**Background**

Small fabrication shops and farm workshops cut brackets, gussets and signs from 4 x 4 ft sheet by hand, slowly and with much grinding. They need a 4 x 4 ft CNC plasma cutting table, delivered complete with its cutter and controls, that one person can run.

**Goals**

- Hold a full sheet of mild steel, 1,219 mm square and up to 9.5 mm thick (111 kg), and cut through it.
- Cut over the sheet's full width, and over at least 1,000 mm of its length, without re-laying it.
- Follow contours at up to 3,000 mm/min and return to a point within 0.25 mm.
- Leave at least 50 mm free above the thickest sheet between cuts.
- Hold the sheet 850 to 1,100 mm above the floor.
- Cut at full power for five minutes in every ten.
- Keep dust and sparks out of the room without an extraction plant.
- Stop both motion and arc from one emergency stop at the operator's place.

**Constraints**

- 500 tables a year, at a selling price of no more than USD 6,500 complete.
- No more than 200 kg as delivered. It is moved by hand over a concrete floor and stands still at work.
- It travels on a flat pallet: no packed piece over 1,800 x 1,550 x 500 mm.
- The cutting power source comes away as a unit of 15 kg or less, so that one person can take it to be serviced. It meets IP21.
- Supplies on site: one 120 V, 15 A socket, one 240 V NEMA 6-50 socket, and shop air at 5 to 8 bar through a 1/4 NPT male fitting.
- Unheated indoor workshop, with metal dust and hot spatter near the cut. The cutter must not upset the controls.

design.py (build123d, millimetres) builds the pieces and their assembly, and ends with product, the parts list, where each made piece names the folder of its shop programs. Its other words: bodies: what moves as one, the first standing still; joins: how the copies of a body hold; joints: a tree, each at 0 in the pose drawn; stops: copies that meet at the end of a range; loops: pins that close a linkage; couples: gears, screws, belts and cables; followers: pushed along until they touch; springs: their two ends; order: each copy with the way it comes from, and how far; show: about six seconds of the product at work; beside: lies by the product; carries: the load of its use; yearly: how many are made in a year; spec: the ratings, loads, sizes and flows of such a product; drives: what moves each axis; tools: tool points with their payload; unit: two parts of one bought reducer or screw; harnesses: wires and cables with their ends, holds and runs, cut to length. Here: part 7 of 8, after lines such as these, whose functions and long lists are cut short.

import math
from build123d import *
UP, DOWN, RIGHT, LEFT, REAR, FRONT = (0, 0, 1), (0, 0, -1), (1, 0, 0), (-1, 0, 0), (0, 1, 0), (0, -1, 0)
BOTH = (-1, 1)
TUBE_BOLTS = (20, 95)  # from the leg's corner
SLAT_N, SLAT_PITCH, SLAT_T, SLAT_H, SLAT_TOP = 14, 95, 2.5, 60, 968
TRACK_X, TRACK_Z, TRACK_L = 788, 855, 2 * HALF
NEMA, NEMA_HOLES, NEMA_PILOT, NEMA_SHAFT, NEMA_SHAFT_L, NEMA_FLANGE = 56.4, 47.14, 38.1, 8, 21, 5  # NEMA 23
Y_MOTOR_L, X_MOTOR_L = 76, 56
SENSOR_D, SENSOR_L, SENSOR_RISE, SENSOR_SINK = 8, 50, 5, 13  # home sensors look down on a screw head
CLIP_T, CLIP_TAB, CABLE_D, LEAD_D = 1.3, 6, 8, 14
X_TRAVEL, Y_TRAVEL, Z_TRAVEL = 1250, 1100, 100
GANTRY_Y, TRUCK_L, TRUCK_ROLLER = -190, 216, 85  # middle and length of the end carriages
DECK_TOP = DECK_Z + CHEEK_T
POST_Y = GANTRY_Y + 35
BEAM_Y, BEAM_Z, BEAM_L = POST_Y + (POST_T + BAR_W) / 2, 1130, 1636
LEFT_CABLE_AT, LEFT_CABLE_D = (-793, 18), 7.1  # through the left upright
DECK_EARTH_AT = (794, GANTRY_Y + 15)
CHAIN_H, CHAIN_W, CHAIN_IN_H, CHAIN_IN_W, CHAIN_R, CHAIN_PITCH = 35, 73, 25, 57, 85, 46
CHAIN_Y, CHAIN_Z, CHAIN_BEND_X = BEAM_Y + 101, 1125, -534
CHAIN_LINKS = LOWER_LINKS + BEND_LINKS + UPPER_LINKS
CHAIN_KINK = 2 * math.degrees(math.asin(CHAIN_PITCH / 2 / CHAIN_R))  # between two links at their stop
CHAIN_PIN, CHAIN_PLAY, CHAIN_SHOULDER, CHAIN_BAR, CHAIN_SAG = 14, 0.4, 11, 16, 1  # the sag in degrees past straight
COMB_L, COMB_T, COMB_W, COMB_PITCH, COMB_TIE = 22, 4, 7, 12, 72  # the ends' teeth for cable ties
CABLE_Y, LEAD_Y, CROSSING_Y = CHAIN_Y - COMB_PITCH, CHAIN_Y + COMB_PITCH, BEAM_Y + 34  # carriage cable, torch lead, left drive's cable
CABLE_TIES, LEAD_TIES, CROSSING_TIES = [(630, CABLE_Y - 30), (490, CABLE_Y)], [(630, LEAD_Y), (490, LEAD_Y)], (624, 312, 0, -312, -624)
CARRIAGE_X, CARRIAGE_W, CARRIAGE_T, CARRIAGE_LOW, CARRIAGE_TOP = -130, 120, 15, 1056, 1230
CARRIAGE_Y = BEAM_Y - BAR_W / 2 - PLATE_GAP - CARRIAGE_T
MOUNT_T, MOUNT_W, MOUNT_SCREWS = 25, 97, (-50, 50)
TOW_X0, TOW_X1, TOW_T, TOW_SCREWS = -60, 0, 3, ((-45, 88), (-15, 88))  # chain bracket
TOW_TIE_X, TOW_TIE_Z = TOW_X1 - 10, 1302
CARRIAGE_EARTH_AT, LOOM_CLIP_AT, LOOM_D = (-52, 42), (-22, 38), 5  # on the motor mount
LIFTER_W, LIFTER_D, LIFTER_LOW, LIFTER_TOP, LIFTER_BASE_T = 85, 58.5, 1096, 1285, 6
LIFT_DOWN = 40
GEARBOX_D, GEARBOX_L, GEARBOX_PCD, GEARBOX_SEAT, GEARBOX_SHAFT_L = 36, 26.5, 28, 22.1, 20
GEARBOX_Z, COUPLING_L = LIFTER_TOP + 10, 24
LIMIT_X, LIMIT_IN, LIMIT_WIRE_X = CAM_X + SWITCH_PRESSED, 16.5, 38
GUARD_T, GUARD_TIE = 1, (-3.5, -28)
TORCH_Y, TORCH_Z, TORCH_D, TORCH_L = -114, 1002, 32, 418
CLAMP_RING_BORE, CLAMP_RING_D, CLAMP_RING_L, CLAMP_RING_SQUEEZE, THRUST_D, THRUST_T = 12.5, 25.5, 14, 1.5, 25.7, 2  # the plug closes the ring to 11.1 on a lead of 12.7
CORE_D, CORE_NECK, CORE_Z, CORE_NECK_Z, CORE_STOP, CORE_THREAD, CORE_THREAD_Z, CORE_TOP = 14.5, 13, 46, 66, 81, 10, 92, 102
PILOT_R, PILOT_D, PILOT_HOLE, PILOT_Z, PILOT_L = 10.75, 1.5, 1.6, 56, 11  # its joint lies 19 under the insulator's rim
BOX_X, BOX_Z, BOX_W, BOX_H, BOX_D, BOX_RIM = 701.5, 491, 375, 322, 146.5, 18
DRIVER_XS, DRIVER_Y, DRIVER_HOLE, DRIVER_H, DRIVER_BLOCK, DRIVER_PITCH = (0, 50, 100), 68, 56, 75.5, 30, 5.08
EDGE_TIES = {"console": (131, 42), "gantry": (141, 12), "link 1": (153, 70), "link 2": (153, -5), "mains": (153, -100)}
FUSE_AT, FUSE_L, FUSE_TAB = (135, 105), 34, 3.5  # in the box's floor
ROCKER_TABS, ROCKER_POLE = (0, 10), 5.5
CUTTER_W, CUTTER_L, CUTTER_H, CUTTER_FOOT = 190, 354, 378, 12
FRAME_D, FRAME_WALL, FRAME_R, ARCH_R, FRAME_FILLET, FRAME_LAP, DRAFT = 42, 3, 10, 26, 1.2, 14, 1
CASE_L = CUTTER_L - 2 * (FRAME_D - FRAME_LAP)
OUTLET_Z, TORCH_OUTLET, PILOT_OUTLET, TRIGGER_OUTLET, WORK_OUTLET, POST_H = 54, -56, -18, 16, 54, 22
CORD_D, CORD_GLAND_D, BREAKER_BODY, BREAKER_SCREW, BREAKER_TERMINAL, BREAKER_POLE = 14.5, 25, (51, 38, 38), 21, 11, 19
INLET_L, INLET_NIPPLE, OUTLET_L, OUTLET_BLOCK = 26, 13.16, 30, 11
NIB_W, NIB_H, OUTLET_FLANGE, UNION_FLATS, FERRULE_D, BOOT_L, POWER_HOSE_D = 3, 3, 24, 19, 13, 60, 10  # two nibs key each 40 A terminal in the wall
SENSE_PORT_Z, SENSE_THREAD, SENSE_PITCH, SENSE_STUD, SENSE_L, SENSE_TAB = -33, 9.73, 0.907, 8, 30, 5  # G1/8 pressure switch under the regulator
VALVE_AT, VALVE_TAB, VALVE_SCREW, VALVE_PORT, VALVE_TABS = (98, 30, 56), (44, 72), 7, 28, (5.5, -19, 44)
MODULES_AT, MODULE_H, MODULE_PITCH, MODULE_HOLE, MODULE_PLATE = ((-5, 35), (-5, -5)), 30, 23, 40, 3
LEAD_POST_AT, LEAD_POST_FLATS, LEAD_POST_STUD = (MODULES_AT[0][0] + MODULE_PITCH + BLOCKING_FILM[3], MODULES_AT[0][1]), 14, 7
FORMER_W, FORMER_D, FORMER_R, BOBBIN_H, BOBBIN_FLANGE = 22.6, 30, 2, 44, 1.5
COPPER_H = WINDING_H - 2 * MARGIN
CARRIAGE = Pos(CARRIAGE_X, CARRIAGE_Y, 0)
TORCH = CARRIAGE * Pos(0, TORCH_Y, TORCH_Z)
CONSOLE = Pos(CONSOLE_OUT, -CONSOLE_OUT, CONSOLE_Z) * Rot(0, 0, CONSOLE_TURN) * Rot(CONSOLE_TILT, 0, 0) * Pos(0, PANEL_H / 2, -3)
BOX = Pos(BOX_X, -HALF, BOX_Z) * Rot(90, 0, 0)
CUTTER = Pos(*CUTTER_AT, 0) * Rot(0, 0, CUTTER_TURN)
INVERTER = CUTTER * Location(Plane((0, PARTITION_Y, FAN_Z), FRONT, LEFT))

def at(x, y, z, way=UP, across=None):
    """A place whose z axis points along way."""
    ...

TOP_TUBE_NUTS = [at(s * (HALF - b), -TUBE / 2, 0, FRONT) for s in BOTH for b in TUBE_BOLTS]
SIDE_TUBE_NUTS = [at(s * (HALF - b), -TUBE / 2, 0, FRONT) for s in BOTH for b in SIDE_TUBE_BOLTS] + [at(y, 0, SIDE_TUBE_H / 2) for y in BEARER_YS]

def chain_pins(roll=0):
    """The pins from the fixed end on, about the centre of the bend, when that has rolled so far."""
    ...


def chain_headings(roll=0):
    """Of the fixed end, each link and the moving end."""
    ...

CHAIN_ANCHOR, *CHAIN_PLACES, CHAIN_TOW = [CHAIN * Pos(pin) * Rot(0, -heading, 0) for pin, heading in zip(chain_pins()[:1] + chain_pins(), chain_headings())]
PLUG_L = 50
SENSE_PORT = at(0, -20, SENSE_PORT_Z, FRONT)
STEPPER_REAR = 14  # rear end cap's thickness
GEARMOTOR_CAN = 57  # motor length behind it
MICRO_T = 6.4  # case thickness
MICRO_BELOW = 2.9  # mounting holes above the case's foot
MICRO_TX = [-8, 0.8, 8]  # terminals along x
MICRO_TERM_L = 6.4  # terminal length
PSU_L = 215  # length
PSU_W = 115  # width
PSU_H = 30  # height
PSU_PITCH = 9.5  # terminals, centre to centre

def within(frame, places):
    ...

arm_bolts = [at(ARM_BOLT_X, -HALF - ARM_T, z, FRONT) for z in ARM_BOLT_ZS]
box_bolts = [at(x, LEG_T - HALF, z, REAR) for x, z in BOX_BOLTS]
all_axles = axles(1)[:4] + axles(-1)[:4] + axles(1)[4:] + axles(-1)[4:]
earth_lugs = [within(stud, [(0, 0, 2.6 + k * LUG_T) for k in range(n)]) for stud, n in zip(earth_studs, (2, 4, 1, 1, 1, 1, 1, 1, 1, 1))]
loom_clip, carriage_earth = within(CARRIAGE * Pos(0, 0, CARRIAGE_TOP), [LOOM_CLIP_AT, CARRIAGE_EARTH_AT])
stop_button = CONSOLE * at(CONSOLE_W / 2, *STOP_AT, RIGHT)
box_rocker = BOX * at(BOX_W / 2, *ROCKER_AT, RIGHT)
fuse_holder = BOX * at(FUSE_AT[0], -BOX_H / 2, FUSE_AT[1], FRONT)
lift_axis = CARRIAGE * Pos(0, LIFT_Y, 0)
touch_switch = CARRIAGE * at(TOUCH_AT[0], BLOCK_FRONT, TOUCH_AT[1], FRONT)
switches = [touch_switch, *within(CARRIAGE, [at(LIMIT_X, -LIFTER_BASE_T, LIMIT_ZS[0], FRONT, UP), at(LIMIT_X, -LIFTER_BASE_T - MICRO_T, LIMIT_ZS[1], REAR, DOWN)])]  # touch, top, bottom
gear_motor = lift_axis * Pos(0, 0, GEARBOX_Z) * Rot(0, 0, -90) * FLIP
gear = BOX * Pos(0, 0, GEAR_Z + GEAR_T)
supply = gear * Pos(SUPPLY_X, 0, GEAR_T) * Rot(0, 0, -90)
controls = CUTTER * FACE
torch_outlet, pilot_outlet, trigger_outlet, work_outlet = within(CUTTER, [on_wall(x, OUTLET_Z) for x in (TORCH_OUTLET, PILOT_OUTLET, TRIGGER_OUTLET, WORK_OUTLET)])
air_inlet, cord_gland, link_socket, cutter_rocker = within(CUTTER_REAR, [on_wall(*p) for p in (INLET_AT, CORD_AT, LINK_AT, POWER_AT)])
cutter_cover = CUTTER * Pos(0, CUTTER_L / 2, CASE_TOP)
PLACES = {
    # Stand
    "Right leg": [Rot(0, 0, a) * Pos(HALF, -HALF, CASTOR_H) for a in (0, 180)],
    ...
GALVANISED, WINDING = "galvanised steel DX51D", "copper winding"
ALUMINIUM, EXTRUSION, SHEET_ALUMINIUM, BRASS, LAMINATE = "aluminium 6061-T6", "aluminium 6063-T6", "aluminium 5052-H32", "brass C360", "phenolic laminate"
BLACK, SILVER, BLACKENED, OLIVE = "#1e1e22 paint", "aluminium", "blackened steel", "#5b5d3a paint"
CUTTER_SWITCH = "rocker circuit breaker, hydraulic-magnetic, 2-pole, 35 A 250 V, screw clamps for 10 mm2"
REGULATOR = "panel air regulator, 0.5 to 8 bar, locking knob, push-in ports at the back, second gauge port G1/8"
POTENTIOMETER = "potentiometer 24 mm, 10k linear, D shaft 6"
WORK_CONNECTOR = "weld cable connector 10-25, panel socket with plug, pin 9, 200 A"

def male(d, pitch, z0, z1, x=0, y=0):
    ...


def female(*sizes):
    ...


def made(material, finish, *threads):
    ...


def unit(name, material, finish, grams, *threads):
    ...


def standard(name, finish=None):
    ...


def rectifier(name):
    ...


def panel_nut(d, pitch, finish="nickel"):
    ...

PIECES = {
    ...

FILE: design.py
    "Air regulator": unit(REGULATOR, "aluminium", BLACK, 150, male(30, 1.5, -FRAME_WALL, 6),
                          female(SENSE_THREAD, SENSE_PITCH, 0, 0) | {"from": list(SENSE_PORT.position), "to": list((SENSE_PORT * Pos(0, 0, -5)).position)}),
    "Air regulator knob": unit(REGULATOR, "acetal", "black plastic", 14),
    "Regulator nut": panel_nut(30, 1.5, "black plastic"),
    "Pressure switch": unit("air pressure switch G1/8, closes above 3.5 bar, 10 bar, 48 V 0.5 A, tabs 6.3", "brass", "brass", 45, male(SENSE_THREAD, SENSE_PITCH, 0, -SENSE_STUD)),
    "Potentiometer": unit(POTENTIOMETER, "steel", "zinc steel", 14, male(7, 0.75, -FRAME_WALL, 3.5)),
    "Potentiometer shaft": unit(POTENTIOMETER, "aluminium", SILVER, 2),
    "Potentiometer nut": panel_nut(7, 0.75),
    "Current knob": unit("control knob for shaft 6 mm D, 30 x 18, red", "ABS", "#c8323c plastic", 5.5),
    "Current display": unit("snap-in LED panel meter, 3 digits, 5 V, cut-out 40 x 20", "pc", "#8f8fb8 plastic", 14),
    "Mode button": unit("piezo push button 12 mm, 24 V", "aluminium", SILVER, 6, male(12, 0.75, 0, -16)),
    "Pilot post": unit("insulated binding post 30 A, M12 body", "brass", "#5a1018 plastic", 18, male(12, 0.75, 0, -16)),
    "Button nut": panel_nut(12, 0.75),
    "Lamp": standard("LED 5"),
    "Torch outlet": unit("air and power bulkhead M16 x 1.5, 60 A", "brass", "brass", 30, male(16, 1.5, 0, -9), male(16, 1.5, 2, 11)),
    "Torch union": unit("air and power union M16 x 1.5, 60 A", "brass", "brass", 45, female(16, 1.5, 3.5, 11)),
    "Union boot": unit("insulating boot for an air and power union M16, clear PVC, wall 2, 1000 V", "PVC", "clear", 8),
    "Work socket": unit(WORK_CONNECTOR, "brass", "black plastic", 45, male(25, 1, 0, -16)),
    "Work plug": unit(WORK_CONNECTOR, "brass", "black plastic", 50),
    "Air inlet": unit("bulkhead fitting 1/4 NPT female to G1/4, M22 x 1.5", "brass", "brass", 70, male(22, 1.5, 0, -16), female(13.72, 1.411, 8, -6),
                      male(INLET_NIPPLE, 1.337, -INLET_L, -INLET_L - 9)),
    "Cutter switch": unit(CUTTER_SWITCH, "pa66", "black plastic", 130, *[female(3, 0.5, -FRAME_WALL, -FRAME_WALL - 6, s * BREAKER_SCREW) for s in BOTH]),
    "Cutter switch rocker": unit(CUTTER_SWITCH, "pc", "red plastic", 4),
    "Cutter switch screw": standard("ISO7380 M3x8", BLACKENED),
    "Work clamp": unit("sprung work clamp 200 A", "zinc steel", "zinc steel", 190),
    "Moisture trap": unit("miniature water separator G1/4 to push-in 8, self-draining, 10 bar", "aluminium", SILVER, 110, female(INLET_NIPPLE, 1.337, 0, 10)),
    "Air valve": unit("solenoid valve 2/2, closed at rest, push-in 8, 10 bar, 24 V 5 W", "brass", "black plastic", 130, *[female(4, 0.7, 0, 6, 0, s * VALVE_SCREW) for s in BOTH]),
    "Valve screw": standard("ISO7380 M4x6"),
    # Inverter
    "Partition": made(GALVANISED, "zinc steel"),
    "Cross brace": made(GALVANISED, "zinc steel"),
    "Partition screw": standard("TAPPING 4.2x9.5"),
    "Grommet": unit("rubber grommet, hole 16, bore 10, panel 1.5", "rubber", "black rubber", 2),
    "Heat sink": made(EXTRUSION, SILVER),
    "Sink screw": standard("ISO7380 M4x8"),
    "Air duct": made(GALVANISED, "zinc steel"),
    "Duct screw": standard("ISO7380 M4x6"),
    "Transistor module": unit("IGBT module 34 mm, 600 V 75 A", "PBT", "light grey plastic", 145, *[female(5, 0.8, MODULE_H, MODULE_H - 10, k * MODULE_PITCH) for k in (-1, 0, 1)]),
    "Module screw": standard("ISO7380 M6x12"),
    "Gate driver": unit("plug-on isolated gate driver for a 34 mm module, 2 channels, 24 V 1 W", "PBT", "blue plastic", 18),
    "Mains rectifier": rectifier("bridge rectifier SOT-227, 800 V 40 A"),
    "Output rectifier": rectifier("fast bridge rectifier SOT-227, 1200 V 60 A"),
    "Bus bar": made("copper ETP", "tin"),
    "Link film capacitor": unit("IGBT snubber capacitor, polypropylene film, 1 uF 630 V, tabs M5 at 23", "PBT", "yellow plastic", 32),
    "Blocking capacitor": unit("DC-blocking capacitor, polypropylene film, 6.8 uF 400 V, 30 A at 40 kHz, tabs M5 at 36", "PBT", "yellow plastic", 70),
    "Lead post": unit("standoff insulator M5 x 30, male and female, 1000 V", "PBT", "red plastic", 12, male(5, 0.8, 0, -LEAD_POST_STUD), female(5, 0.8, MODULE_H, MODULE_H - 10)),
    "Terminal pillar": made(BRASS, "brass"),
    "Current transformer": unit("cased ring current transformer 1 : 200, 80 A, 20 to 200 kHz, 4 kV, bore 10.3, with leads", "PBT", "black plastic", 11),
    "Pillar screw": standard("ISO7380 M5x20"),
    "Module terminal screw": standard("ISO7380 M5x10"),
    "Rectifier terminal screw": standard("ISO7380 M4x6"),
    "Thermostat": unit("bimetal thermostat 85 C, opening, stud M4, 10 A", "brass", "black plastic", 9, male(4, 0.7, 0, -6)),
    "Ferrite core": unit("ferrite core half E 65/32/27, MnZn power grade", "ferrite", "dark grey plastic", 197),
    "Powder core": unit("iron alloy powder core half E 65/32/27, permeability 26", "iron", "dark grey plastic", 225),
    "Bobbin": unit("former for a core E 65/32/27", "PA6-GF30", "black plastic", 12),
    "Primary winding": made(WINDING, "copper"),
    "Primary margin": made("insulation winding", "white plastic"),
    "Winding barrier": made("insulation winding", "yellow plastic"),
    "Secondary winding": made(WINDING, "copper"),
    "Secondary margin": made("insulation winding", "white plastic"),
    "Choke winding": made(WINDING, "copper"),
    "Choke margin": made("insulation winding", "white plastic"),
    "Coil wrap": made("insulation winding", "yellow plastic"),
    "Core strap": made(SHEET_ALUMINIUM, SILVER),
    "Strap screw": standard("TAPPING 4.2x9.5"),
    "Cutter standoff": standard("STANDOFF M3x8"),
    "Power board": made("FR4", "green"),
    "Interface board": made("FR4", "green"),
    "Snubber board": made("FR4", "green"),
    "Cutter board screw": standard("ISO7380 M3x6"),
}


def each(name, *numbers):
    """These copies of a piece, or all of them."""
    return [f"{name}-{k}" for k in numbers or range(1, len(PLACES[name]) + 1)]


def every(*names):
    return [copy for name in names for copy in each(name)]


def some(numbers, *names):
    return [copy for name in names for copy in each(name, *numbers)]


def place_of(copy):
    name, _, number = copy.rpartition("-")
    return PLACES[name][int(number) - 1]


def way_of(place, sign=1):
    return [round(sign * v, 5) + 0.0 for v in Plane(place).z_dir]


def put(what, way=UP, travel=60):
    return [{"put": what if isinstance(what, list) else each(what), "from": list(way), "travel": travel}]


def fit(name, *numbers, travel=30, sign=1):
    """Steps that bring these copies in along their own axes."""
    steps = {}
    for copy in each(name, *numbers):
        steps.setdefault(tuple(way_of(place_of(copy), sign)), []).append(copy)
    return [step for way, group in steps.items() for step in put(group, way, travel)]


def screw_in(name, *numbers):
    return fit(name, *numbers, travel=float(PIECES[name]["bought"].rpartition("x")[2]) + 2)


def singly(steps):
    return [{**step, "put": [copy]} for step in steps for copy in step["put"]]


def from_middle(steps, middle=(0, 0, 500), after=()):
    """Each copy comes by itself through the open middle of a frame or box."""
    return [{"put": step["put"], "path": [list(move) for move in (Vector(step["from"]) * step["travel"], (Vector(middle) - place_of(step["put"][0]).position) / 2, *after)]} for step in singly(steps)]


def nut_on(name, *numbers):
    return singly(fit(name, *numbers, travel=18))


def motor(axis, k):
    return [f"{axis} motor{part}-{k}" for part in ("", " stator", " leads", " shaft")]


def bearing(k):
    return each("Pinion bearing outer", k) + each("Pinion bearing inner", k)


def switch(k):
    return [f"Lifter switch{part}-{k}" for part in ("", " terminals", " lever")]


def aside(name, steps, way=UP, travel=100):
    """A group that is built on the bench, then put in."""
    return [{"group": name, "steps": steps}, *put(["@" + name], way, travel)]


def hinge(name, on, moves, place, **more):
    return {"name": name, "type": "hinge", "on": on, "moves": moves, "at": list(place.position), "axis": way_of(place), **more}


def slide(name, on, moves, place, axis, low, high, **more):
    return {"name": name, "type": "slide", "on": on, "moves": moves, "at": list(place.position), "axis": list(axis), "range": [low, high], **more}


LEGS = every("Right leg", "Left leg")
WELDED = LEGS + LEGS[:1] * len(arm_bolts) + each("Control box") * len(box_bolts)  # the sheet of each weld nut
RIVETED = [tube for name, seats in (("Top tube", TOP_TUBE_NUTS), ("Side tube", SIDE_TUBE_NUTS)) for tube in each(name) for _ in seats]  # the tube of each rivet nut
SLEEVED = [tube for tube in each("Frame tube") for _ in BOTH for _ in TUBE_BOLTS]  # the brace of each sleeve
STUDS = each("Earth stud", 1, 2, 3, 4) + ["Tray earth stud-1"] + each("Earth stud", 5, 6, 7, 8, 9)
EARTHED = ("Right leg-1", "Control box-1", "Control box-1", "Box lid-1", "Tray-1", "Cutter chassis-1", "Cutter chassis-1", "Cutter cover-1", "Case hoop-1", "Partition-1")  # the sheet of each stud
CHAIN_PARTS = every("Chain fixed end", "Chain link", "Chain moving end")
CHAIN_BODIES = ["gantry", *[f"link {k}" for k in range(1, CHAIN_LINKS + 1)], "carriage"]
AXLE_PARTS = ("Roller spacer", "Axle screw", "Roller eccentric", "Roller bolt", "Roller nut", "Wiper pin", "Felt wiper")
RODS = each("Track rod", 2, 4, 1, 3) + each("Beam rod", 2, 1)  # under each pair of rollers
X_RANGE = (-X_TRAVEL / 2 - CARRIAGE_X, X_TRAVEL / 2 - CARRIAGE_X)
Y_RANGE = (-Y_TRAVEL / 2 - GANTRY_Y, Y_TRAVEL / 2 - GANTRY_Y)
Z_RANGE = (-LIFT_DOWN, Z_TRAVEL - LIFT_DOWN)
CUT_HEIGHT = SLAT_TOP + 6 - TORCH_Z  # 3 over a sheet of 3
DISC_R, DISC_Y = 330, 390
FACING, CUTTER_FRONT, CUTTER_BACK, CONTROLS_OUT = way_of(CONSOLE), way_of(torch_outlet), way_of(air_inlet), way_of(controls)


def chain_hinges():
    """Each link swings from its sag to its stop; the first lies on the tray."""
    headings = chain_headings()
    return [hinge(f"chain pin {k}", *CHAIN_BODIES[k - 1:k + 1], place * at(0, 0, 0, FRONT), range=[before - own - CHAIN_SAG * (k > 1), before - own + CHAIN_KINK], limp=True)
            for k, (place, before, own) in enumerate(zip(CHAIN_PLACES, headings, headings[1:]), 1)]

def carriage_pose(roll):
    """The carriage goes twice as far as its chain's bend rolls; the last link follows by itself."""
    turns = [now - drawn for now, drawn in zip(chain_headings(roll), chain_headings())]
    travel = roll + chain_pins()[-1].X - chain_pins(roll)[-1].X
    return {"x axis": round(travel, 2), **{f"chain pin {k}": round(turns[k] - turns[k - 1], 4) for k in range(1, CHAIN_LINKS)}}


def round_disc(angle):
    point = Vector(-DISC_R, 0).rotate(Axis.Z, angle) + Vector(DISC_R, DISC_Y)
    return {"y axis": round(point.Y, 2), **carriage_pose(point.X / 2)}


def nuts_of(host, name, hosts):
    return fit(name, *[k for k, other in enumerate(hosts, 1) if other == host])


def stand_steps():
    steps = []
    for k, leg in enumerate(LEGS, 1):
        castor = [f"Castor {part}-{k}" for part in ("head", "fork", "wheel")]
        welding = put([leg]) + nuts_of(leg, "Weld nut", WELDED) + put(each("Foot plate", k), DOWN) + fit("Earth stud", 1) * (k == 1)
        steps += aside(f"leg {k}", welding + put(castor, DOWN) + fit("Castor nut", k))
    for name, way in (("Side tube", DOWN), ("Top tube", UP)):
        for tube in each(name):
            steps += aside(tube.lower(), put([tube]) + nuts_of(tube, "Rivet nut", RIVETED), way, 30)
    for tube in each("Frame tube"):
        steps += [{"group": tube.lower(), "steps": put([tube]) + nuts_of(tube, "Brace sleeve", SLEEVED)}, from_middle(put([tube], DOWN, 30))[0] | {"put": ["@" + tube.lower()]}]
    steps += from_middle(put("Tie bar", DOWN))
    steps += put(["Track end plate-1", "Hanger plate-1"], FRONT) + put(each("Track end plate", 2, 3), REAR)
    steps += screw_in("Top bolt") + screw_in("Frame bolt") + from_middle(nut_on("Frame nut")) + screw_in("End plate bolt") + screw_in("Tie bolt")
    return steps + put("Tray bearer") + screw_in("Bearer bolt")


def axle_steps(spacers, rollers):
    wheels = [step for k in rollers for step in put(some([k], "Roller", "Roller hub"), way_of(all_axles[k - 1]))]
    felts = fit("Wiper pin", *spacers) + fit("Felt wiper", *spacers)
    return felts + fit("Roller spacer", *spacers) + fit("Roller eccentric", *spacers) + wheels + screw_in("Axle screw", *spacers) + screw_in("Roller bolt", *spacers) + nut_on("Roller nut", *spacers)


def track_steps():
    steps = []
    for k, out in ((1, RIGHT), (2, LEFT)):
        bench = put(each("Track", k)) + put(each("Track rod", 2 * k - 1, 2 * k), REAR, TRACK_L) + put(each("Rack", k)) + screw_in("Rack screw", *range(7 * k - 6, 7 * k + 1))
        truck = put(each("Side plate", k)) + axle_steps((2 * k - 1, 2 * k), (2 * k - 1, 2 * k, 2 * k + 3, 2 * k + 4))
        stops = [step for name in ("Track stop post", "Track buffer") for step in fit(name, *range(4 * k - 3, 4 * k + 1))]
        steps += aside(f"track {k}", bench + aside(f"truck {k}", truck, FRONT, 650) + stops, out)
    return steps + screw_in("Track screw") + put("Track spacer") + from_middle(fit("Spacer screw", travel=120)) + screw_in("Home target", 1, 2)


def gantry_steps():
    """A pinion is pressed in to its shoulder while a tube backs the inner ring from above; the motor then centres itself in its bore, and is screwed down."""
    steps = []
    for k, side in ((1, "Right"), (2, "Left")):
        drive = put(each("Deck", k)) + put(f"{side} upright") + screw_in("Upright screw", *range(3 * k - 2, 3 * k + 1))
        drive += put(each("Pinion housing", k), DOWN) + put(bearing(k)) + aside(f"pinion {k}", put(each("Y pinion", k)) + screw_in("Pinion set screw", k), DOWN)
        drive += put(each("Home sensor", k)) + put(each("Sensor nut", k)) + put(motor("Y", k)) + screw_in("Motor screw", *range(4 * k - 3, 4 * k + 1))
        steps += aside(f"drive {k}", drive)
    steps += screw_in("Deck screw") + screw_in("Deck earth screw") + fit("Upright gland")
    carriage = put("Carriage plate") + put("Stop dog", REAR) + screw_in("Carriage screw", 3, 4) + axle_steps((5, 6), (9, 10, 11, 12))
    beam = put("Beam") + put("Beam rod", RIGHT, BEAM_L) + put(["Rack-3"]) + screw_in("Rack screw", *range(15, 22)) + aside("carriage", carriage, LEFT, 800)
    beam += fit("Beam stop post") + fit("Beam buffer") + screw_in("Beam face screw") + screw_in("Home target", 3)
    steps += aside("beam", beam) + screw_in("Beam screw") + put(["Beam cap-1"], RIGHT, 80) + put(["Beam cap-2"], LEFT, 80) + screw_in("Beam cap screw")
    drive = put("Motor mount") + put(bearing(3)) + aside("pinion 3", put("X pinion") + screw_in("Pinion set screw", 3), DOWN)
    drive += put(["Home sensor-3"]) + put(["Sensor nut-3"], DOWN) + put(motor("X", 1)) + screw_in("Motor screw", 9, 10, 11, 12)
    steps += aside("cross drive", drive) + screw_in("Carriage screw", 1, 2)
    steps += aside("chain tray", put("Chain tray") + fit("Chain nut", 1, 2), REAR, 60) + screw_in("Chain tray screw") + put(CHAIN_PARTS)
    steps += aside("chain bracket", put("Chain bracket") + fit("Chain nut", 3, 4)) + screw_in("Bracket screw") + screw_in("Chain screw", 1, 2)
    steps += [{"put": [copy], "path": [[0, 0, -50], [0, 100, 0]]} for copy in each("Chain screw", 3, 4)]
    steps += fit("Beam cable clip") + fit("Lead clip") + singly(screw_in("Clip screw"))
    steps += screw_in("Carriage earth screw") + fit("Loom clip") + screw_in("Loom clip screw")
    steps += aside("socket plate", put("Socket plate") + fit("Large socket", 1, 2, 3) + nut_on("Large socket nut", 1, 2, 3), RIGHT) + screw_in("Socket plate screw")
    steps += aside("right cover", put("Right motor cover") + fit("Cover clinch nut", 1, 2, travel=5))
    return steps + aside("left cover", put("Left motor cover") + fit("Cover clinch nut", 3, 4, travel=5)) + screw_in("Motor cover screw")


def lifter_steps():
    lift = put("Lift block") + fit("Guide bush", sign=-1) + put("Lead nut", DOWN) + screw_in("Lead nut screw") + fit("Float stop pin")
    lift += put(switch(1), FRONT) + fit("Switch guard") + screw_in("Switch screw", 1, 2) + put("Float rail", FRONT) + screw_in("Float rail screw") + put("Float carriage", DOWN)
    lifter = put("Lifter foot") + put(every("Foot bearing outer", "Foot bearing inner")) + put("Lifter rod") + put("Lead screw") + aside("lift block", lift, UP, 150)
    head = put(every("Lifter gearbox", "Lifter motor", "Lifter motor shaft")) + put("Coupling", DOWN) + screw_in("Coupling set screw", 2)
    head += put("Motor spacer", DOWN) + put("Lifter head", DOWN) + screw_in("Gearbox screw") + fit("Lifter gland")
    base = put("Lifter base") + put(switch(2), FRONT) + put(switch(3), FRONT) + screw_in("Switch screw", 3, 4, 5, 6)
    lifter += put("Stop sleeve") + aside("lifter head", head) + screw_in("Coupling set screw", 1) + aside("lifter base", base, REAR) + screw_in("Lifter end screw")
    holder = put("Float plate") + fit("Touch pin") + put("Clamp pad", FRONT) + put("Torch clamp", FRONT) + screw_in("Clamp screw")
    steps = aside("lifter", lifter, FRONT) + screw_in("Lifter screw") + aside("torch holder", holder, FRONT) + screw_in("Float plate screw")
    return steps + put("Lifter cover", FRONT, 70) + screw_in("Lifter cover screw")


def torch_steps():
    stem = put("Air stem") + put("Air tube", DOWN) + put("Piston seal") + put("Contact spring")
    torch = put("Anode sleeve") + put("Pilot pin") + put("Cap seal", DOWN) + put("Torch insulator") + aside("stem", stem) + put("Stem spring") + put("Torch core")
    torch += put("Torch barrel") + fit("Thrust washer", 1) + put("Lead clamp ring") + fit("Thrust washer", 2) + put("Barrel plug")
    torch += aside("electrode", put("Electrode") + put("Hafnium insert", DOWN), DOWN)
    torch += aside("cap", put("Cap liner") + put("Retaining cap") + put("Outer nozzle", DOWN) + put("Cup nut", DOWN) + put("Nozzle") + put("Diffuser"), DOWN)
    return aside("torch", torch) + screw_in("Pinch screw")


def tray_steps():
    tray = put("Tray") + put(["Tray side-1"], RIGHT) + put(["Tray side-2"], LEFT) + put("Drain boss", DOWN) + put("Slat holder", UP, 80) + fit("Tray earth stud") + fit("Drain seal") + fit("Drain plug")
    return aside("tray", tray) + put("Slat") + fit("Earth washer", 1, 5) + nut_on("Earth nut", 5)


def control_steps():
    """The control box is wired, tested and shut on the bench, then bolted to its leg."""
    carried = put("Supply carrier") + put(every("Power supply", "Supply terminal cover"), FRONT) + screw_in("Supply screw")
    plate = put("Gear plate") + fit("Plate clinch nut") + fit("Board standoff", sign=-1)
    plate += fit("Stepper driver") + screw_in("Driver screw") + fit("Tie rail", travel=80) + screw_in("Tie rail screw") + fit("Main board") + screw_in("Board screw")
    box = put("Control box") + nuts_of("Control box-1", "Weld nut", WELDED) + fit("Earth stud", 2, 3)
    box += fit("Plate standoff", sign=-1) + from_middle(nut_on("Lid clinch nut"), (BOX * Pos(0, 0, BOX_D / 2)).position, after=[(0, -BOX_D, 0)])
    box += fit("Small socket", 1, 2, 3, 4) + nut_on("Small socket nut", 1, 2, 3, 4)
    box += fit("Large socket", 4) + nut_on("Large socket nut", 4) + fit("Box gland") + nut_on("Gland nut", 1) + fit("Earth washer", 2, 3) + fit("Tie mount", 1)
    box += aside("gear plate", plate, FRONT, 160) + screw_in("Gear plate screw") + aside("supply", carried, FRONT, 160) + screw_in("Carrier screw")
    box += put(every("Table switch", "Table switch rocker"), RIGHT) + fit("Fuse holder", travel=50) + fit("Button nut", 3, travel=50) + nut_on("Earth nut", 2) + fit("Vent filter")
    # The lid is held beside the box while its strap and nut go on
    box += aside("lid", put("Box lid") + fit("Earth stud", 4) + fit("Lid seal") + fit("Lid spacer", sign=-1) + fit("Earth washer", 4) + nut_on("Earth nut", 4), FRONT) + screw_in("Lid screw")
    arm = put("Console back") + fit("Arm clinch nut") + fit("Tie mount", 2) + fit("Small socket", 5) + nut_on("Small socket nut", 5) + put("Console arm", way_of(CONSOLE, -1)) + screw_in("Arm screw")
    steps = aside("control box", box, FRONT) + from_middle(screw_in("Box bolt")) + nut_on("Earth nut", 1, 3) + aside("console arm", arm, FRONT) + screw_in("Mounting bolt")
    controller = every("Controller", "Controller fascia", "Controller screen", "Function key", "Pad key", "Start key", "Stop key", "USB flap")
    console = put("Console housing") + put(every("Emergency stop body", "Emergency stop head"), way_of(stop_button))
    console += fit("Emergency stop nut", sign=-1) + fit("Emergency stop contacts", sign=-1) + put(controller, FACING) + nut_on("Controller nut")
    return steps + aside("console", console, FACING) + screw_in("Console screw")


def inverter_steps():
    steps = put("Cutter chassis") + put("Case hoop") + fit("Earth stud", 5, 6, 8) + fit("Earth washer", 6, 7, 9) + put("Rubber foot", DOWN) + screw_in("Foot screw")
    isolating = ("Primary margin", "Primary winding", "Winding barrier", "Secondary margin", "Secondary winding")
    for k, (name, core, layers) in enumerate((("transformer", "Ferrite core", isolating), ("choke", "Powder core", ("Choke margin", "Choke winding"))), 1):
        wound = [{"put": layer, "in_place": "wound"} for layer in (*map(each, layers), each("Coil wrap", k))]
        steps += aside(name, put(each("Bobbin", k)) + wound + fit(core, sign=-1) + fit("Core strap", k, travel=70))
    partition = put("Partition") + fit("Earth stud", 9) + fit("Earth washer", 10) + fit("Cutter standoff", sign=-1) + fit("Grommet") + fit("Air valve") + screw_in("Valve screw")
    partition += aside("heat sink", put("Heat sink") + fit("Air duct", sign=-1, travel=90) + screw_in("Duct screw"), way_of(INVERTER, -1))
    partition += fit("Transistor module") + screw_in("Module screw") + fit("Gate driver") + fit("Mains rectifier") + fit("Output rectifier") + screw_in("Sink screw")
    partition += fit("Thermostat") + fit("Lead post") + fit("Bus bar") + screw_in("Rectifier terminal screw", 7, 8)
    partition += fit("Link film capacitor") + fit("Blocking capacitor") + screw_in("Module terminal screw", 4, 5, 6)
    partition += aside("current transformer", put("Terminal pillar") + fit("Current transformer"), CUTTER_LEFT, 40)
    partition += fit("Power board") + fit("Interface board") + fit("Snubber board") + screw_in("Cutter board screw")
    steps += screw_in("Strap screw") + aside("partition", partition, CUTTER_BACK, CASE_L) + screw_in("Partition screw", 1, 2, 3) + put("Cross brace") + screw_in("Partition screw", 4, 5)
    return steps + screw_in("Module terminal screw", 1, 2, 3) + screw_in("Pillar screw") + screw_in("Rectifier terminal screw", *range(1, 7))


def cutter_steps():
    inward = way_of(controls, -1)
    front = put("Front frame") + put(every("Pressure gauge", "Gauge dial"), CONTROLS_OUT) + fit("Gauge nut", travel=40) + put(every("Air regulator", "Air regulator knob"), inward) + fit("Regulator nut") + fit("Pressure switch")
    front += put(every("Potentiometer", "Potentiometer shaft"), inward) + fit("Potentiometer nut") + fit("Current knob") + fit("Current display") + fit("Lamp", sign=-1)
    front += fit("Mode button") + fit("Pilot post") + nut_on("Button nut", 1, 2) + fit("Torch outlet", travel=40) + fit("Gland nut", 2)
    front += fit("Small socket", 6) + nut_on("Small socket nut", 6) + fit("Work socket") + nut_on("Large socket nut", 6)
    rear = put("Rear frame") + fit("Fan", sign=-1, travel=50) + screw_in("Fan screw") + nut_on("Fan nut") + fit("Cord gland") + nut_on("Cord gland nut")
    rear += fit("Air inlet", travel=40) + fit("Inlet nut", travel=40) + fit("Moisture trap")  # the trap is held upright while the inlet is turned into it; the nut is tightened last
    rear += fit("Large socket", 5) + nut_on("Large socket nut", 5) + put(every("Cutter switch", "Cutter switch rocker"), CUTTER_FRONT) + screw_in("Cutter switch screw")
    # Both frames are wired while the top and both sides are open. The cover is held over the case while its strap and nut go on
    cutter = inverter_steps() + aside("front frame", front, CUTTER_FRONT) + aside("rear frame", rear, CUTTER_BACK) + screw_in("Case screw", *range(1, 7), *range(8, 14)) + nut_on("Earth nut", 7)
    for k, moves in ((6, ((0, 0, 40), (0, -22, 0), (-100, 0, 0))), (9, ((-18, 0, 0), (0, 30, 0), (60, 0, 0))), (10, ((20, 0, 0), (0, 0, 18), (100, 0, 0)))):  # through the open sides
        cutter += [{"put": each("Earth nut", k), "path": [list((CUTTER * Pos(move)).position - CUTTER.position) for move in moves]}]
    cutter += aside("cutter cover", put("Cutter cover") + fit("Earth stud", 7) + fit("Earth washer", 8) + nut_on("Earth nut", 8), UP, CUTTER_H) + screw_in("Cutter cover screw")
    cutter += [{**step, "turn": {"at": list(cutter_cover.position), "axis": list(UP), "angle": 45}} for step in put("Cutter handle")] + screw_in("Case screw", 7, 14)  # swung into the arches
    bayonet = [{**step, "turn": {"at": list(work_outlet.position), "axis": CUTTER_FRONT, "angle": 180}} for step in fit("Work plug")]
    loose = put("Work clamp") + put(every("Table plug", "Cutter plug"))
    return aside("cutter", cutter, RIGHT) + fit("Small plug") + fit("Socket cap") + fit("Large plug") + fit("Torch union") + fit("Union boot", travel=BOOT_L) + bayonet + loose


# ---------------------------------------------------------------- leads and cables
# Table: 120 V, 4 A by its cord, through the fuse and the 2-pole switch to the 24 V 14.6 A supply, which feeds the main board.
# The board gives 24 V through 10 A and its stop relay to the three drivers, from there through 2 A to the lifter's bridge,
# and through 2.5 A to all else.
# Earth goes from the cord to the box's stud, and on to supply, lid, leg and tray, and by a core of its own to gantry and carriage.
# Cutter: 240 V, 32 A at full output (4950 W at a power factor of 0.65), which at 60 % duty counts as 25 A without end; or 120 V, 20 A.
# It goes by a 6 mm2 cord and the 2-pole 35 A breaker that is its switch to the power board's soft start, the mains rectifier and the link.
# Its earth goes from the cord to the chassis, and by straps to partition and cover.
# Two transistor modules chop the link at 40 kHz; transformer, output rectifier and choke give 15 to 40 A at 86 to 96 V, the torch negative.
# Each module has 1 uF of film across its terminals. 6.8 uF in series with the primary (11 V of ripple each way) keep direct current out of it,
# and its current transformer ends any pulse that passes 56 A. The snubber board damps the ringing of the 4.8 uH of leakage on the output rectifier.
# The power board's 24 V feeds the gate drivers and the interface board, which serves fan, air valve, panel, pilot arc and the table's socket.
# The output's 40 A at 60 % duty count as 31 A without end. Air: inlet, trap, regulator with gauge, valve, torch outlet.
# The pressure switch feeds the trigger's optocoupler: under 3.5 bar the cutter stops, and won't start.
# Y motors and X motor: 2.8 A a phase, a driver each. Lifter motor: 24 V 1 A from the main board's bridge. All go by the gantry cable
# to the right motor cover, and on from there by the left drive's cable and the carriage cable.
# Each home sensor, both limit switches (closed at rest) and the touch switch have a filtered 24 V input of the main board, by the same cables.
# In all three cables the signal cores lie in an inner screen, apart from the motors' cores; the screens end on the plugs' earthed shells.
# Controller: 24 V, steps, torch signal and data by the console cable. The emergency stop breaks its 24 V, and with its second
# contact ENABLE, which feeds the coils of the stop relay and the torch relay.
# The link carries the trigger and the arc voltage, divided by 50. The torch lead carries current, air and the pilot wire.

COLOURS = ("white", "brown", "orange", "yellow", "grey", "pink", "blue", "red", "black", "violet")
PHASES = ("A+", "A-", "B+", "B-")


def phases(axis):
    return [(f"{axis} {p}", 2) for p in PHASES]


def drive_nets(axis):
    return phases(axis) + [(n, 0.05) for n in ("+24V", "0V", f"HOME {axis}")]


RIGHT_NETS, LEFT_NETS, LIFTER_SIGNALS = drive_nets("YR"), drive_nets("YL"), ("TOUCH", "TOP", "BOTTOM")
CARRIAGE_NETS = drive_nets("X") + [("Z+", 1), ("Z-", 1)] + [(n, 0.01) for n in LIFTER_SIGNALS] + [("PE", 0)]
GANTRY_NETS = list(dict(phases("YR") + phases("YL") + phases("X") + RIGHT_NETS + LEFT_NETS + CARRIAGE_NETS).items())
GANTRY_PINS = range(1, len(GANTRY_NETS) + 1)  # the last takes the earth core and the screen
DRIVER_AXES = ("X", "YL", "YR")
INPUT_NETS = (*[f"HOME {axis}" for axis in DRIVER_AXES], *LIFTER_SIGNALS)
BOARD_NETS = ("+24V", "0V", *INPUT_NETS, "Z+", "Z-")
BOX_WIRED = "Button nut-3"  # the last step before the control box is wired
INVERTER_WIRED, FRONT_WIRED, REAR_WIRED = "Partition screw-5", "@front frame", "@rear frame"  # and those of the cutter
MAINS_AMPS, CUTTER_LEFT = 25, way_of(INVERTER)
POWER, INTERFACE, HEAVY, LITZ = "Power board", "Interface board", "AWG10 silicone 600 V", "AWG12 silicone 600 V"
TABLE_PINS = {1: "TRIGGER 1", 2: "TRIGGER 2>0V", 3: "WORK", 4: "ARC-", 5: "RAW+", 6: "ARC+>WORK", 7: "RAW-", 9: "ARC OK 1", 10: "ARC OK 2", 11: "WORK", 12: "ARC 16"}
BOARD_LINK = ("SOFT COIL", "DOUBLER COIL", "+24V", "0V", "MAINS HIGH", "GATE A", "GATE B", "HOT")
PANEL_NETS = {"knob": ("+5V", "SET", "0V"), "display": ("+5V", "SHOWN", "0V"), "button": ("MODE", "0V"), "lamp 1": ("LAMP 1+", "0V"), "lamp 2": ("LAMP 2+", "LAMP 2-")}
PANEL_CORES = [(net, name, pin) for name, nets in PANEL_NETS.items() for pin, net in enumerate(nets, 1)]
BOND = [("PE", 1, 1, "6 mm2 flex green-yellow", 0)]
CONSOLE_NETS = [("+24V", 0.7), ("0V", 0.7)] + [(n, 0.02) for n in ("X STEP", "X DIR", "Y STEP", "Y DIR", "TORCH", "ENABLE", "DATA A", "DATA B")]
LINK_NETS, LINK_PINS = [("TRIGGER 1", 0.1), ("TRIGGER 2", 0.1), ("ARC-", 0.01), ("ARC+", 0.01)], [(2, 1), (3, 2), (5, 4), (1, 6)]  # at the box, at the cutter
LEAD_L = 3000
TOW_FRONT = CARRIAGE_Y + CARRIAGE_T + MOUNT_W - TOW_T - CABLE_D / 2


def spot(place):
    return [round(v, 2) for v in place.position]


def end(on, by, place, **more):
    return {"on": on, "by": by, "at": spot(place), "out": way_of(place), **more}


def plugged(socket, plug, by):
    return end(socket, by, place_of(plug) * Pos(0, 0, PLUG_L), drawn=plug)


def stepper_end(copy, length):
    place = place_of(copy) * at(0, -NEMA / 2 - 12, 0.6 * STEPPER_REAR - length, FRONT)
    return end(copy, "lead", place, row=way_of(place * at(0, 0, 0, RIGHT)), pitch=1.6)


def sensor_end(copy):
    return end(copy, "lead", place_of(copy) * Pos(0, 0, SENSOR_L), row=list(RIGHT), pitch=1.2)


def switch_end(k, terminals):
    """Wires soldered to two of a microswitch's terminals."""
    tip = at(0, -MICRO_BELOW - MICRO_TERM_L, MICRO_T / 2, FRONT)
    return end(f"Lifter switch terminals-{k}", "solder", switches[k - 1] * Pos(sum(terminals) / 2, 0) * tip, after=f"Lifter switch-{k}",
               pins={str(n): spot(switches[k - 1] * Pos(x, 0) * tip) for n, x in enumerate(terminals, 1)})


def dab(z):
    """Glue that holds the limit switches' wires on the lifter's base, under the block's groove."""
    return {"by": "glue", "on": "Lifter base-1", "at": spot(CARRIAGE * Pos(LIMIT_WIRE_X, -LIFTER_BASE_T - 2, z)), "along": list(DOWN)}


def lug(on, d, place, out):
    """A ring terminal on the face at this place."""
    return {"on": on, "by": f"ring M{d}", "at": spot(place), "out": list(out), "row": way_of(place)}


def gripped(copy, z):
    """The hold of a gland or plug, at this height of its own."""
    return {"by": copy, "at": spot(place_of(copy) * Pos(0, 0, z)), "along": way_of(place_of(copy), -1)}


def solder_cups(socket, pins):
    """The back of a round socket, its cups on a spiral."""
    place, step = place_of(socket) * at(0, 0, -14, DOWN), 1.8 if "Large" in socket else 1.3
    return end(socket, "solder", place, pins={str(k): spot(place * Rot(0, 0, 137.5 * k) * Pos(step * math.sqrt(k), 0)) for k in pins})


def terminals(on, by, place, pitch):
    """A row of terminals along the place's y axis."""
    return end(on, by, place, row=way_of(place * at(0, 0, 0, REAR)), pitch=pitch)


def driver_end(k, block, first, last):
    """Some of the six terminals of a driver's signal (-1) or power (1) block."""
    y = block * DRIVER_BLOCK + ((first + last) / 2 - 3.5) * DRIVER_PITCH
    return terminals(f"Stepper driver-{k}", "ferrule", place_of(f"Stepper driver-{k}") * Pos(0, y, DRIVER_H), DRIVER_PITCH)


def supply_end(first, last):
    """The supply's terminals are L, N, earth, three of 0 V and three of 24 V."""
    y = 3 - PSU_W / 2 + (first + last - 1) / 2 * PSU_PITCH
    return terminals("Power supply-1", "ferrule", supply * at(PSU_L / 2 - 5, y, PSU_H - 11.5, RIGHT, DOWN), PSU_PITCH)


def rocker_tab(x, y):
    return terminals("Table switch-1", "spade 6.3", box_rocker * at(x, y, -20, DOWN), 2 * ROCKER_POLE)


def fuse_tab(side):
    return end("Fuse holder-1", "spade 4.8", fuse_holder * at(side * FUSE_TAB, 0, -FUSE_L - 2, DOWN))


def breaker_end(side):
    """The two line (1) or load (-1) clamps of the cutter's switch."""
    return terminals("Cutter switch-1", "ferrule", cutter_rocker * at(side * BREAKER_TERMINAL, 0, -FRAME_WALL - BREAKER_BODY[2], DOWN), BREAKER_POLE) | {"amps": 35}


def on_board(ref, board="Main board"):
    return {"board": f"{board}-1", "ref": ref}


def back_of(copy, by, depth, pitch=2.5, x=0, y=0):
    """The terminals or port at this depth behind a part's panel; a row lies along its x axis."""
    return terminals(copy, by, place_of(copy) * at(x, y, -depth, DOWN, REAR), pitch)


def inverter_lug(on, d, place, out):
    """A ring terminal; out is in the inverter's frame."""
    return lug(on, d, place, way_of(INVERTER * at(0, 0, 0, out)))


def winding_lead(copy, x, build):
    """A winding's own lead, where it comes up through the bobbin's flange."""
    return end(copy, "lead", place_of(copy) * Pos(x, FORMER_D / 2 + build, COPPER_H))


def hose(name, start, finish, size, length, way, after):
    return {"name": name, "after": after, "ends": {"a": start, "b": finish}, "runs": [["a", length, *points(CUTTER, *way), "b"]],
            "cables": [{"kind": f"PU hose {size[0]}x{size[1]}", "d": size[0], "from": "a", "to": "b"}]}


def earth_lug(stud, layer, out):
    return lug(STUDS[stud], 6, earth_lugs[stud][layer], out)


def points(frame, *places):
    return [spot(place) for place in within(frame, places)]


def jumper(name, start, finish, wires, length, way, after=BOX_WIRED, holds=(), **more):
    """A harness of one run; each wire is (net, pin, pin, size and colour, amps)."""
    return {"name": name, "after": after, "ends": {"a": start, "b": finish}, "holds": dict(holds), "runs": [{"via": ["a", length, *way, "b"], **more}],
            "wires": [[net, f"a.{first}", f"b.{second}", kind, amps] for net, first, second, kind, amps in wires]}


def pin_of(net):
    return [name for name, _ in GANTRY_NETS].index(net) + 1


def core_colour(net, k):
    return "green-yellow" if net == "PE" else COLOURS[k % len(COLOURS)]


def feeds(nets, to, size):
    return [[net, f"main.{pin_of(net)}", f"{to}.{k + 1}", f"{size} {core_colour(net, k)}", amps] for k, (net, amps) in enumerate(nets)]


def clipped(copy, d):
    place = place_of(copy) * at(-d / 2 - CLIP_T - CLIP_TAB, 0, d / 2 + CLIP_T, REAR)
    return {"by": copy, "at": spot(place), "along": way_of(place)}


def tied(copy, x, y, z, along=LEFT):
    return {"tie": copy, "at": [x, y, z], "along": list(along)}


def tied_in(frame, copy, point, along):
    """A tie whose place and way are given in this frame."""
    place = frame * at(*point, along)
    return tied(copy, *spot(place), way_of(place))


def chain_holds(ties, d):
    """The ties of a lead on the chain's tray, and on the combs of its ends."""
    combs = {"fixed": (CHAIN_PARTS[0], CHAIN_ANCHOR, -COMB_TIE), "moving": (CHAIN_PARTS[-1], CHAIN_TOW, COMB_TIE)}
    return {**{f"tray {k}": tied("Chain tray-1", x, y, CHAIN_Z + d / 2) for k, (x, y) in enumerate(ties, 1)},
            **{name: tied(copy, *spot(place * Pos(x, CHAIN_Y - ties[-1][1], (d - LEAD_D) / 2))) for name, (copy, place, x) in combs.items()}}


def in_chain(d):
    straight = sum(place.position.X + COMB_TIE - CHAIN_BEND_X for place in (CHAIN_ANCHOR, CHAIN_TOW))
    return {"via": ["fixed", round(straight + math.pi * (CHAIN_R + (LEAD_D - d) / 2)), "moving"], "chain": True}


def edge_tie(name, d):
    return tied_in(gear, "Gear plate-1", (*EDGE_TIES[name], d / 2), FRONT)


def cable(kind, d, start, finish, nets, pins=None):
    """Each core is (net, amps); without pairs of pins, the cores go straight through."""
    pins = pins or [(k + 1, k + 1) for k in range(len(nets))]
    return {"kind": kind, "d": d, "from": start, "to": finish, "cores": [[net, *map(str, pins[k]), core_colour(net, k), amps] for k, (net, amps) in enumerate(nets)]}


def patch(name, start, finish, kind, d, nets, way, after=BOX_WIRED, holds=(), pins=None):
    """A harness of one sheathed cable, which keeps signals apart from the mains wires beside them."""
    return {"name": name, "after": after, "ends": {"a": start, "b": finish}, "holds": dict(holds), "runs": [["a", *way, "b"]], "cables": [cable(kind, d, "a", "b", nets, pins)]}


def stripped(place):
    """Where a cable's sheath ends and its cores go on."""
    return {"by": "strip", "at": spot(place), "along": way_of(place)}


def tails(nets, first, to, size, pins=(1, 2, 3, 4)):
    return [[net, f"strip.{first + k}", f"{to}.{pins[k]}", f"{size} black", amps] for k, (net, amps) in enumerate(nets)]


def mains_cable(kind, d, amps):
    return {"kind": kind, "d": d, "from": "wall", "to": "strip", "cores": [["L", "1", "1", "black", amps], ["N", "2", "2", "white", amps], ["PE", "3", "3", "green-yellow", 0]]}


def wall_plug(copy, side):
    return end(copy, "mould", place_of(copy) * at(0, 0, side / 2, FRONT))


HARNESSES = [
    {"name": "Console cable",
     "ends": {"box": plugged("Small socket-2", "Small plug-2", "M17 10"), "console": plugged("Small socket-5", "Small plug-3", "M17 10")},
     "runs": [["console", 585, [925, -760, 815], [1024, -760, 765], [1110, -760, 722], [1133, -760, 667], [1104, -760, 619], [1040, -760, 606], "box"]],
     "cables": [cable("10x0.25 white screened cable", 7.3, "box", "console", CONSOLE_NETS)]},
    {"name": "Gantry cable",
     "ends": {"box": plugged("Large socket-4", "Large plug-4", "M23 24"), "gantry": plugged("Large socket-3", "Large plug-3", "M23 24")},
     "runs": [["gantry", 1930, [990, -225, 935], [1027, -240, 855], [1016, -240, 726], [970, -240, 569], [938, -240, 411], [924, -260, 200], [960, -420, 60], [1010, -620, 130],
               [1060, -740, 290], [1095, -755, 425], [1070, -758, 510], "box"]],
     "cables": [cable("24x0.5 white screened robot cable, signals in an inner screen", 13, "box", "gantry", GANTRY_NETS)]},
    {"name": "Right drive wires", "after": "Socket plate screw-2",
     "ends": {"main": solder_cups("Large socket-3", GANTRY_PINS), "left": solder_cups("Large socket-1", range(1, 8)), "carriage": solder_cups("Large socket-2", range(1, 14)),
              "motor": stepper_end("Y motor leads-1", Y_MOTOR_L), "sensor": sensor_end("Home sensor-1"), "earth": lug("Deck earth screw-1", 4, Pos(*DECK_EARTH_AT, DECK_TOP), FRONT) | {"after": "Deck earth screw-1"}},
     "runs": [["main", 60, [795, -225, 970], "left"], ["main", 65, [795, -200, 970], "carriage"], ["main", 148, [797, -190, 952], [812, -174, 975], [816, -205, 1003], "motor"],
              ["main", 105, [797, -240, 965], [790, -252, 985], "sensor"], ["main", 42, [795, -212, 942], "earth"]],
     "wires": feeds(LEFT_NETS, "left", "AWG24") + feeds(CARRIAGE_NETS, "carriage", "AWG24") + feeds(RIGHT_NETS[:4], "motor", "AWG22") + feeds(RIGHT_NETS[4:], "sensor", "AWG26")
     + feeds(GANTRY_NETS[-1:], "earth", "AWG20")},
    {"name": "Left drive cable", "after": "Clip screw-3",
     "ends": {"plug": {**plugged("Large socket-1", "Large plug-1", "M23 7"), "fitted_in_place": True, "after": "Large plug-1"},
              "motor": stepper_end("Y motor leads-2", Y_MOTOR_L), "sensor": sensor_end("Home sensor-2"),
              "strip": {"by": "strip", "at": [LEFT_CABLE_AT[0], POST_Y - 35, DECK_TOP + LEFT_CABLE_AT[1]], "along": list(FRONT), "body": "gantry"}},
     "holds": {"clip": clipped("Beam cable clip-2", CABLE_D), "gland": gripped("Upright gland-1", 10),
               **{f"tie {k}": tied("Chain tray-1", x, CROSSING_Y, CHAIN_Z + 4) for k, x in enumerate(CROSSING_TIES)}},
     "runs": [["plug", 400, [960, -225, 985], [982, -195, 1007], [915, -140, 1055], [835, -98, 1105], "clip", 146, "tie 0", 313, "tie 1", 313, "tie 2", 313, "tie 3", 313, "tie 4", 386,
               [-740, -85, 1125], [-790, -65, 1060], [-793, -65, 975], "gland", 55, "strip"], ["strip", 75, "motor"], ["strip", 95, [-805, -235, 975], "sensor"]],
     "cables": [cable("7x0.34 white screened cable, signals in an inner screen", LEFT_CABLE_D, "plug", "strip", LEFT_NETS)],
     "wires": tails(LEFT_NETS[:4], 1, "motor", "AWG22", (2, 1, 3, 4)) + tails(LEFT_NETS[4:], 5, "sensor", "AWG26")},  # phase A is crossed: this motor turns the other way
    {"name": "Carriage cable",
     "ends": {"plug": plugged("Large socket-2", "Large plug-2", "M23 16"), "motor": stepper_end("X motor leads-1", X_MOTOR_L), "sensor": sensor_end("Home sensor-3"),
              "lifter": end("Lifter motor-1", "solder", gear_motor * at(0, 0, -GEARBOX_L - GEARMOTOR_CAN - 6, DOWN), row=list(REAR), pitch=23.6),
              "touch": switch_end(1, MICRO_TX[:2]), "top": switch_end(2, MICRO_TX[::2]), "bottom": switch_end(3, MICRO_TX[::2]),
              "earth": lug("Carriage earth screw-1", 4, carriage_earth, REAR),
              "strip": {"by": "strip", "at": spot(CHAIN_TOW * Pos(COMB_TIE + 25, CHAIN_Y - CABLE_Y, (CABLE_D - LEAD_D) / 2)), "along": list(RIGHT), "body": "carriage"}},
     "holds": {"clip": clipped("Beam cable clip-1", CABLE_D), **chain_holds(CABLE_TIES, CABLE_D), "front": tied("Chain bracket-1", CARRIAGE_X + TOW_TIE_X, TOW_FRONT, TOW_TIE_Z),
               "fork": {"at": [CARRIAGE_X + TOW_TIE_X - 30, TOW_FRONT, TOW_TIE_Z], "along": list(LEFT), "body": "carriage"},
               "can": tied("Lifter motor-1", *spot(lift_axis * Pos(0, GEARBOX_D / 2 + 1.6, GEARBOX_Z + 60)), UP), "gland": gripped("Lifter gland-1", 0),
               "guard": tied("Switch guard-1", *spot(touch_switch * Pos(*GUARD_TIE, MICRO_T - 1.5)), UP), "loom": clipped("Loom clip-1", LOOM_D),
               **{f"dab {k}": dab(z) for k, z in enumerate((1254, 1200, 1150), 1)}},
     "runs": [["plug", 375, [950, -185, 995], [965, -150, 1040], [900, -105, 1090], [835, -98, 1135], "clip", 145, "tray 1", 145, "tray 2", 142, "fixed"], in_chain(CABLE_D),
              ["moving", 25, "strip"], {"via": ["strip", 108, [-108, -38, 1314], [-94, -54, 1308], [-110, -70, 1303], "front", 30, "fork"], "cover": "sleeve"},
              {"via": ["fork", 300, [-185, -95, 1320], [-130, -100, 1370], [-60, -95, 1385], [-35, -94, 1310], "motor"], "cover": "sleeve"}, ["fork", 140, [-180, -100, 1285], "sensor"],
              ["fork", 115, [-192, -78, 1288], [-188, -98, 1248], "earth"],
              {"via": ["fork", 122, [-186, -80, 1292], [-172, -100, 1252], "loom", 145, [-160, -158, 1246], [-138, -170, 1300], "can"], "cover": "sleeve"},
              {"via": ["can", 70, [-130, -185, 1408], "lifter"], "cover": "twisted"},
              ["loom", 135, [-156, -156, 1241], [-135, -158, 1258], [-116, -168, 1265], [-111, -184, 1266], [-98, -185, 1266], "dab 1", 26, "top"],
              {"via": ["dab 1", 54.2, "dab 2", 50.2, "dab 3", 29, "bottom"], "cover": "twisted"},
              {"via": ["can", 138, [-118, -176, 1372], [-103, -198, 1366], [-100, -215, 1330], "gland", 250, [-100, -215, 1140], [-130, -215, 1108], [-160, -215, 1135], "guard", 19, "touch"],
               "cover": "twisted"}],
     "cables": [cable("13x0.34 white screened robot cable, signals in an inner screen", CABLE_D, "plug", "strip", CARRIAGE_NETS)],
     "wires": tails(CARRIAGE_NETS[:4], 1, "motor", "AWG22") + tails(CARRIAGE_NETS[4:7], 5, "sensor", "AWG26") + tails(CARRIAGE_NETS[7:9], 8, "lifter", "AWG22")
     + [[net, f"strip.{core}", f"{name.lower()}.{pin}", "AWG26 silicone black", 0.01] for k, name in enumerate(LIFTER_SIGNALS, 10) for net, core, pin in (("0V", 6, 1), (name, k, 2))]
     + [["PE", "strip.13", "earth.1", "AWG22 green-yellow"]]},
    {"name": "Torch lead",
     "ends": {"union": plugged("Torch outlet-1", "Torch union-1", "fitting"), "torch": end("Torch core-1", "fitting", TORCH * Pos(0, 0, CORE_TOP), after="Torch core-1"),
              "post": end("Pilot post-1", "screw", pilot_outlet * Pos(0, 0, POST_H)), "pin": end("Pilot pin-1", "solder", TORCH * Pos(PILOT_R, 0, PILOT_Z + PILOT_L), after="Torch core-1")},
     "holds": {"clip": clipped("Lead clip-1", LEAD_D), **chain_holds(LEAD_TIES, LEAD_D), "barrel": gripped("Lead clamp ring-1", CLAMP_RING_L / 2),
               "fork": {"at": spot(torch_outlet * Pos(0, 0, PLUG_L + 28)), "along": CUTTER_FRONT}, "split": {"at": spot(TORCH * Pos(0, 0, CORE_TOP + 50)), "along": list(DOWN)}},
     "runs": [["union", 27, "fork"], ["post", 80, [1122, -764, 56], [1102, -772, 56], "fork"],
              {"via": ["fork", 2060, [1105, -830, 35], [1170, -855, 10], [1250, -830, 7], [1331, -783, 7], [1406, -671, 7], [1406, -515, 7], [1363, -379, 7], [1280, -235, 7], [1150, -55, 35],
                       [1098, -25, 230], [1085, -40, 385], [1030, -40, 489], [945, -55, 677], "clip", 360, [780, -65, 1020], [740, -35, 1105], "tray 1", 140.5, "tray 2", 142, "fixed"], "cover": "braid"},
              in_chain(LEAD_D) | {"cover": "braid"},
              {"via": ["moving", 467, [-115, -13, 1314], [-62, -35, 1338], [-22, -130, 1405], [-32, -205, 1448], [-80, -260, 1468], "barrel", 245, "split"], "cover": "braid"},
              ["split", 50, "torch"], ["split", 89, "pin"]],
     "cables": [cable("1x10 black flex cable in a PU air hose", POWER_HOSE_D, "union", "torch", [("ELECTRODE", 31)])],  # the air flows round the bare core, which is crimped into both fittings
     "wires": [["PILOT", "post.1", "pin.1", "AWG14 silicone 600 V red", 15]]},  # for two seconds a start
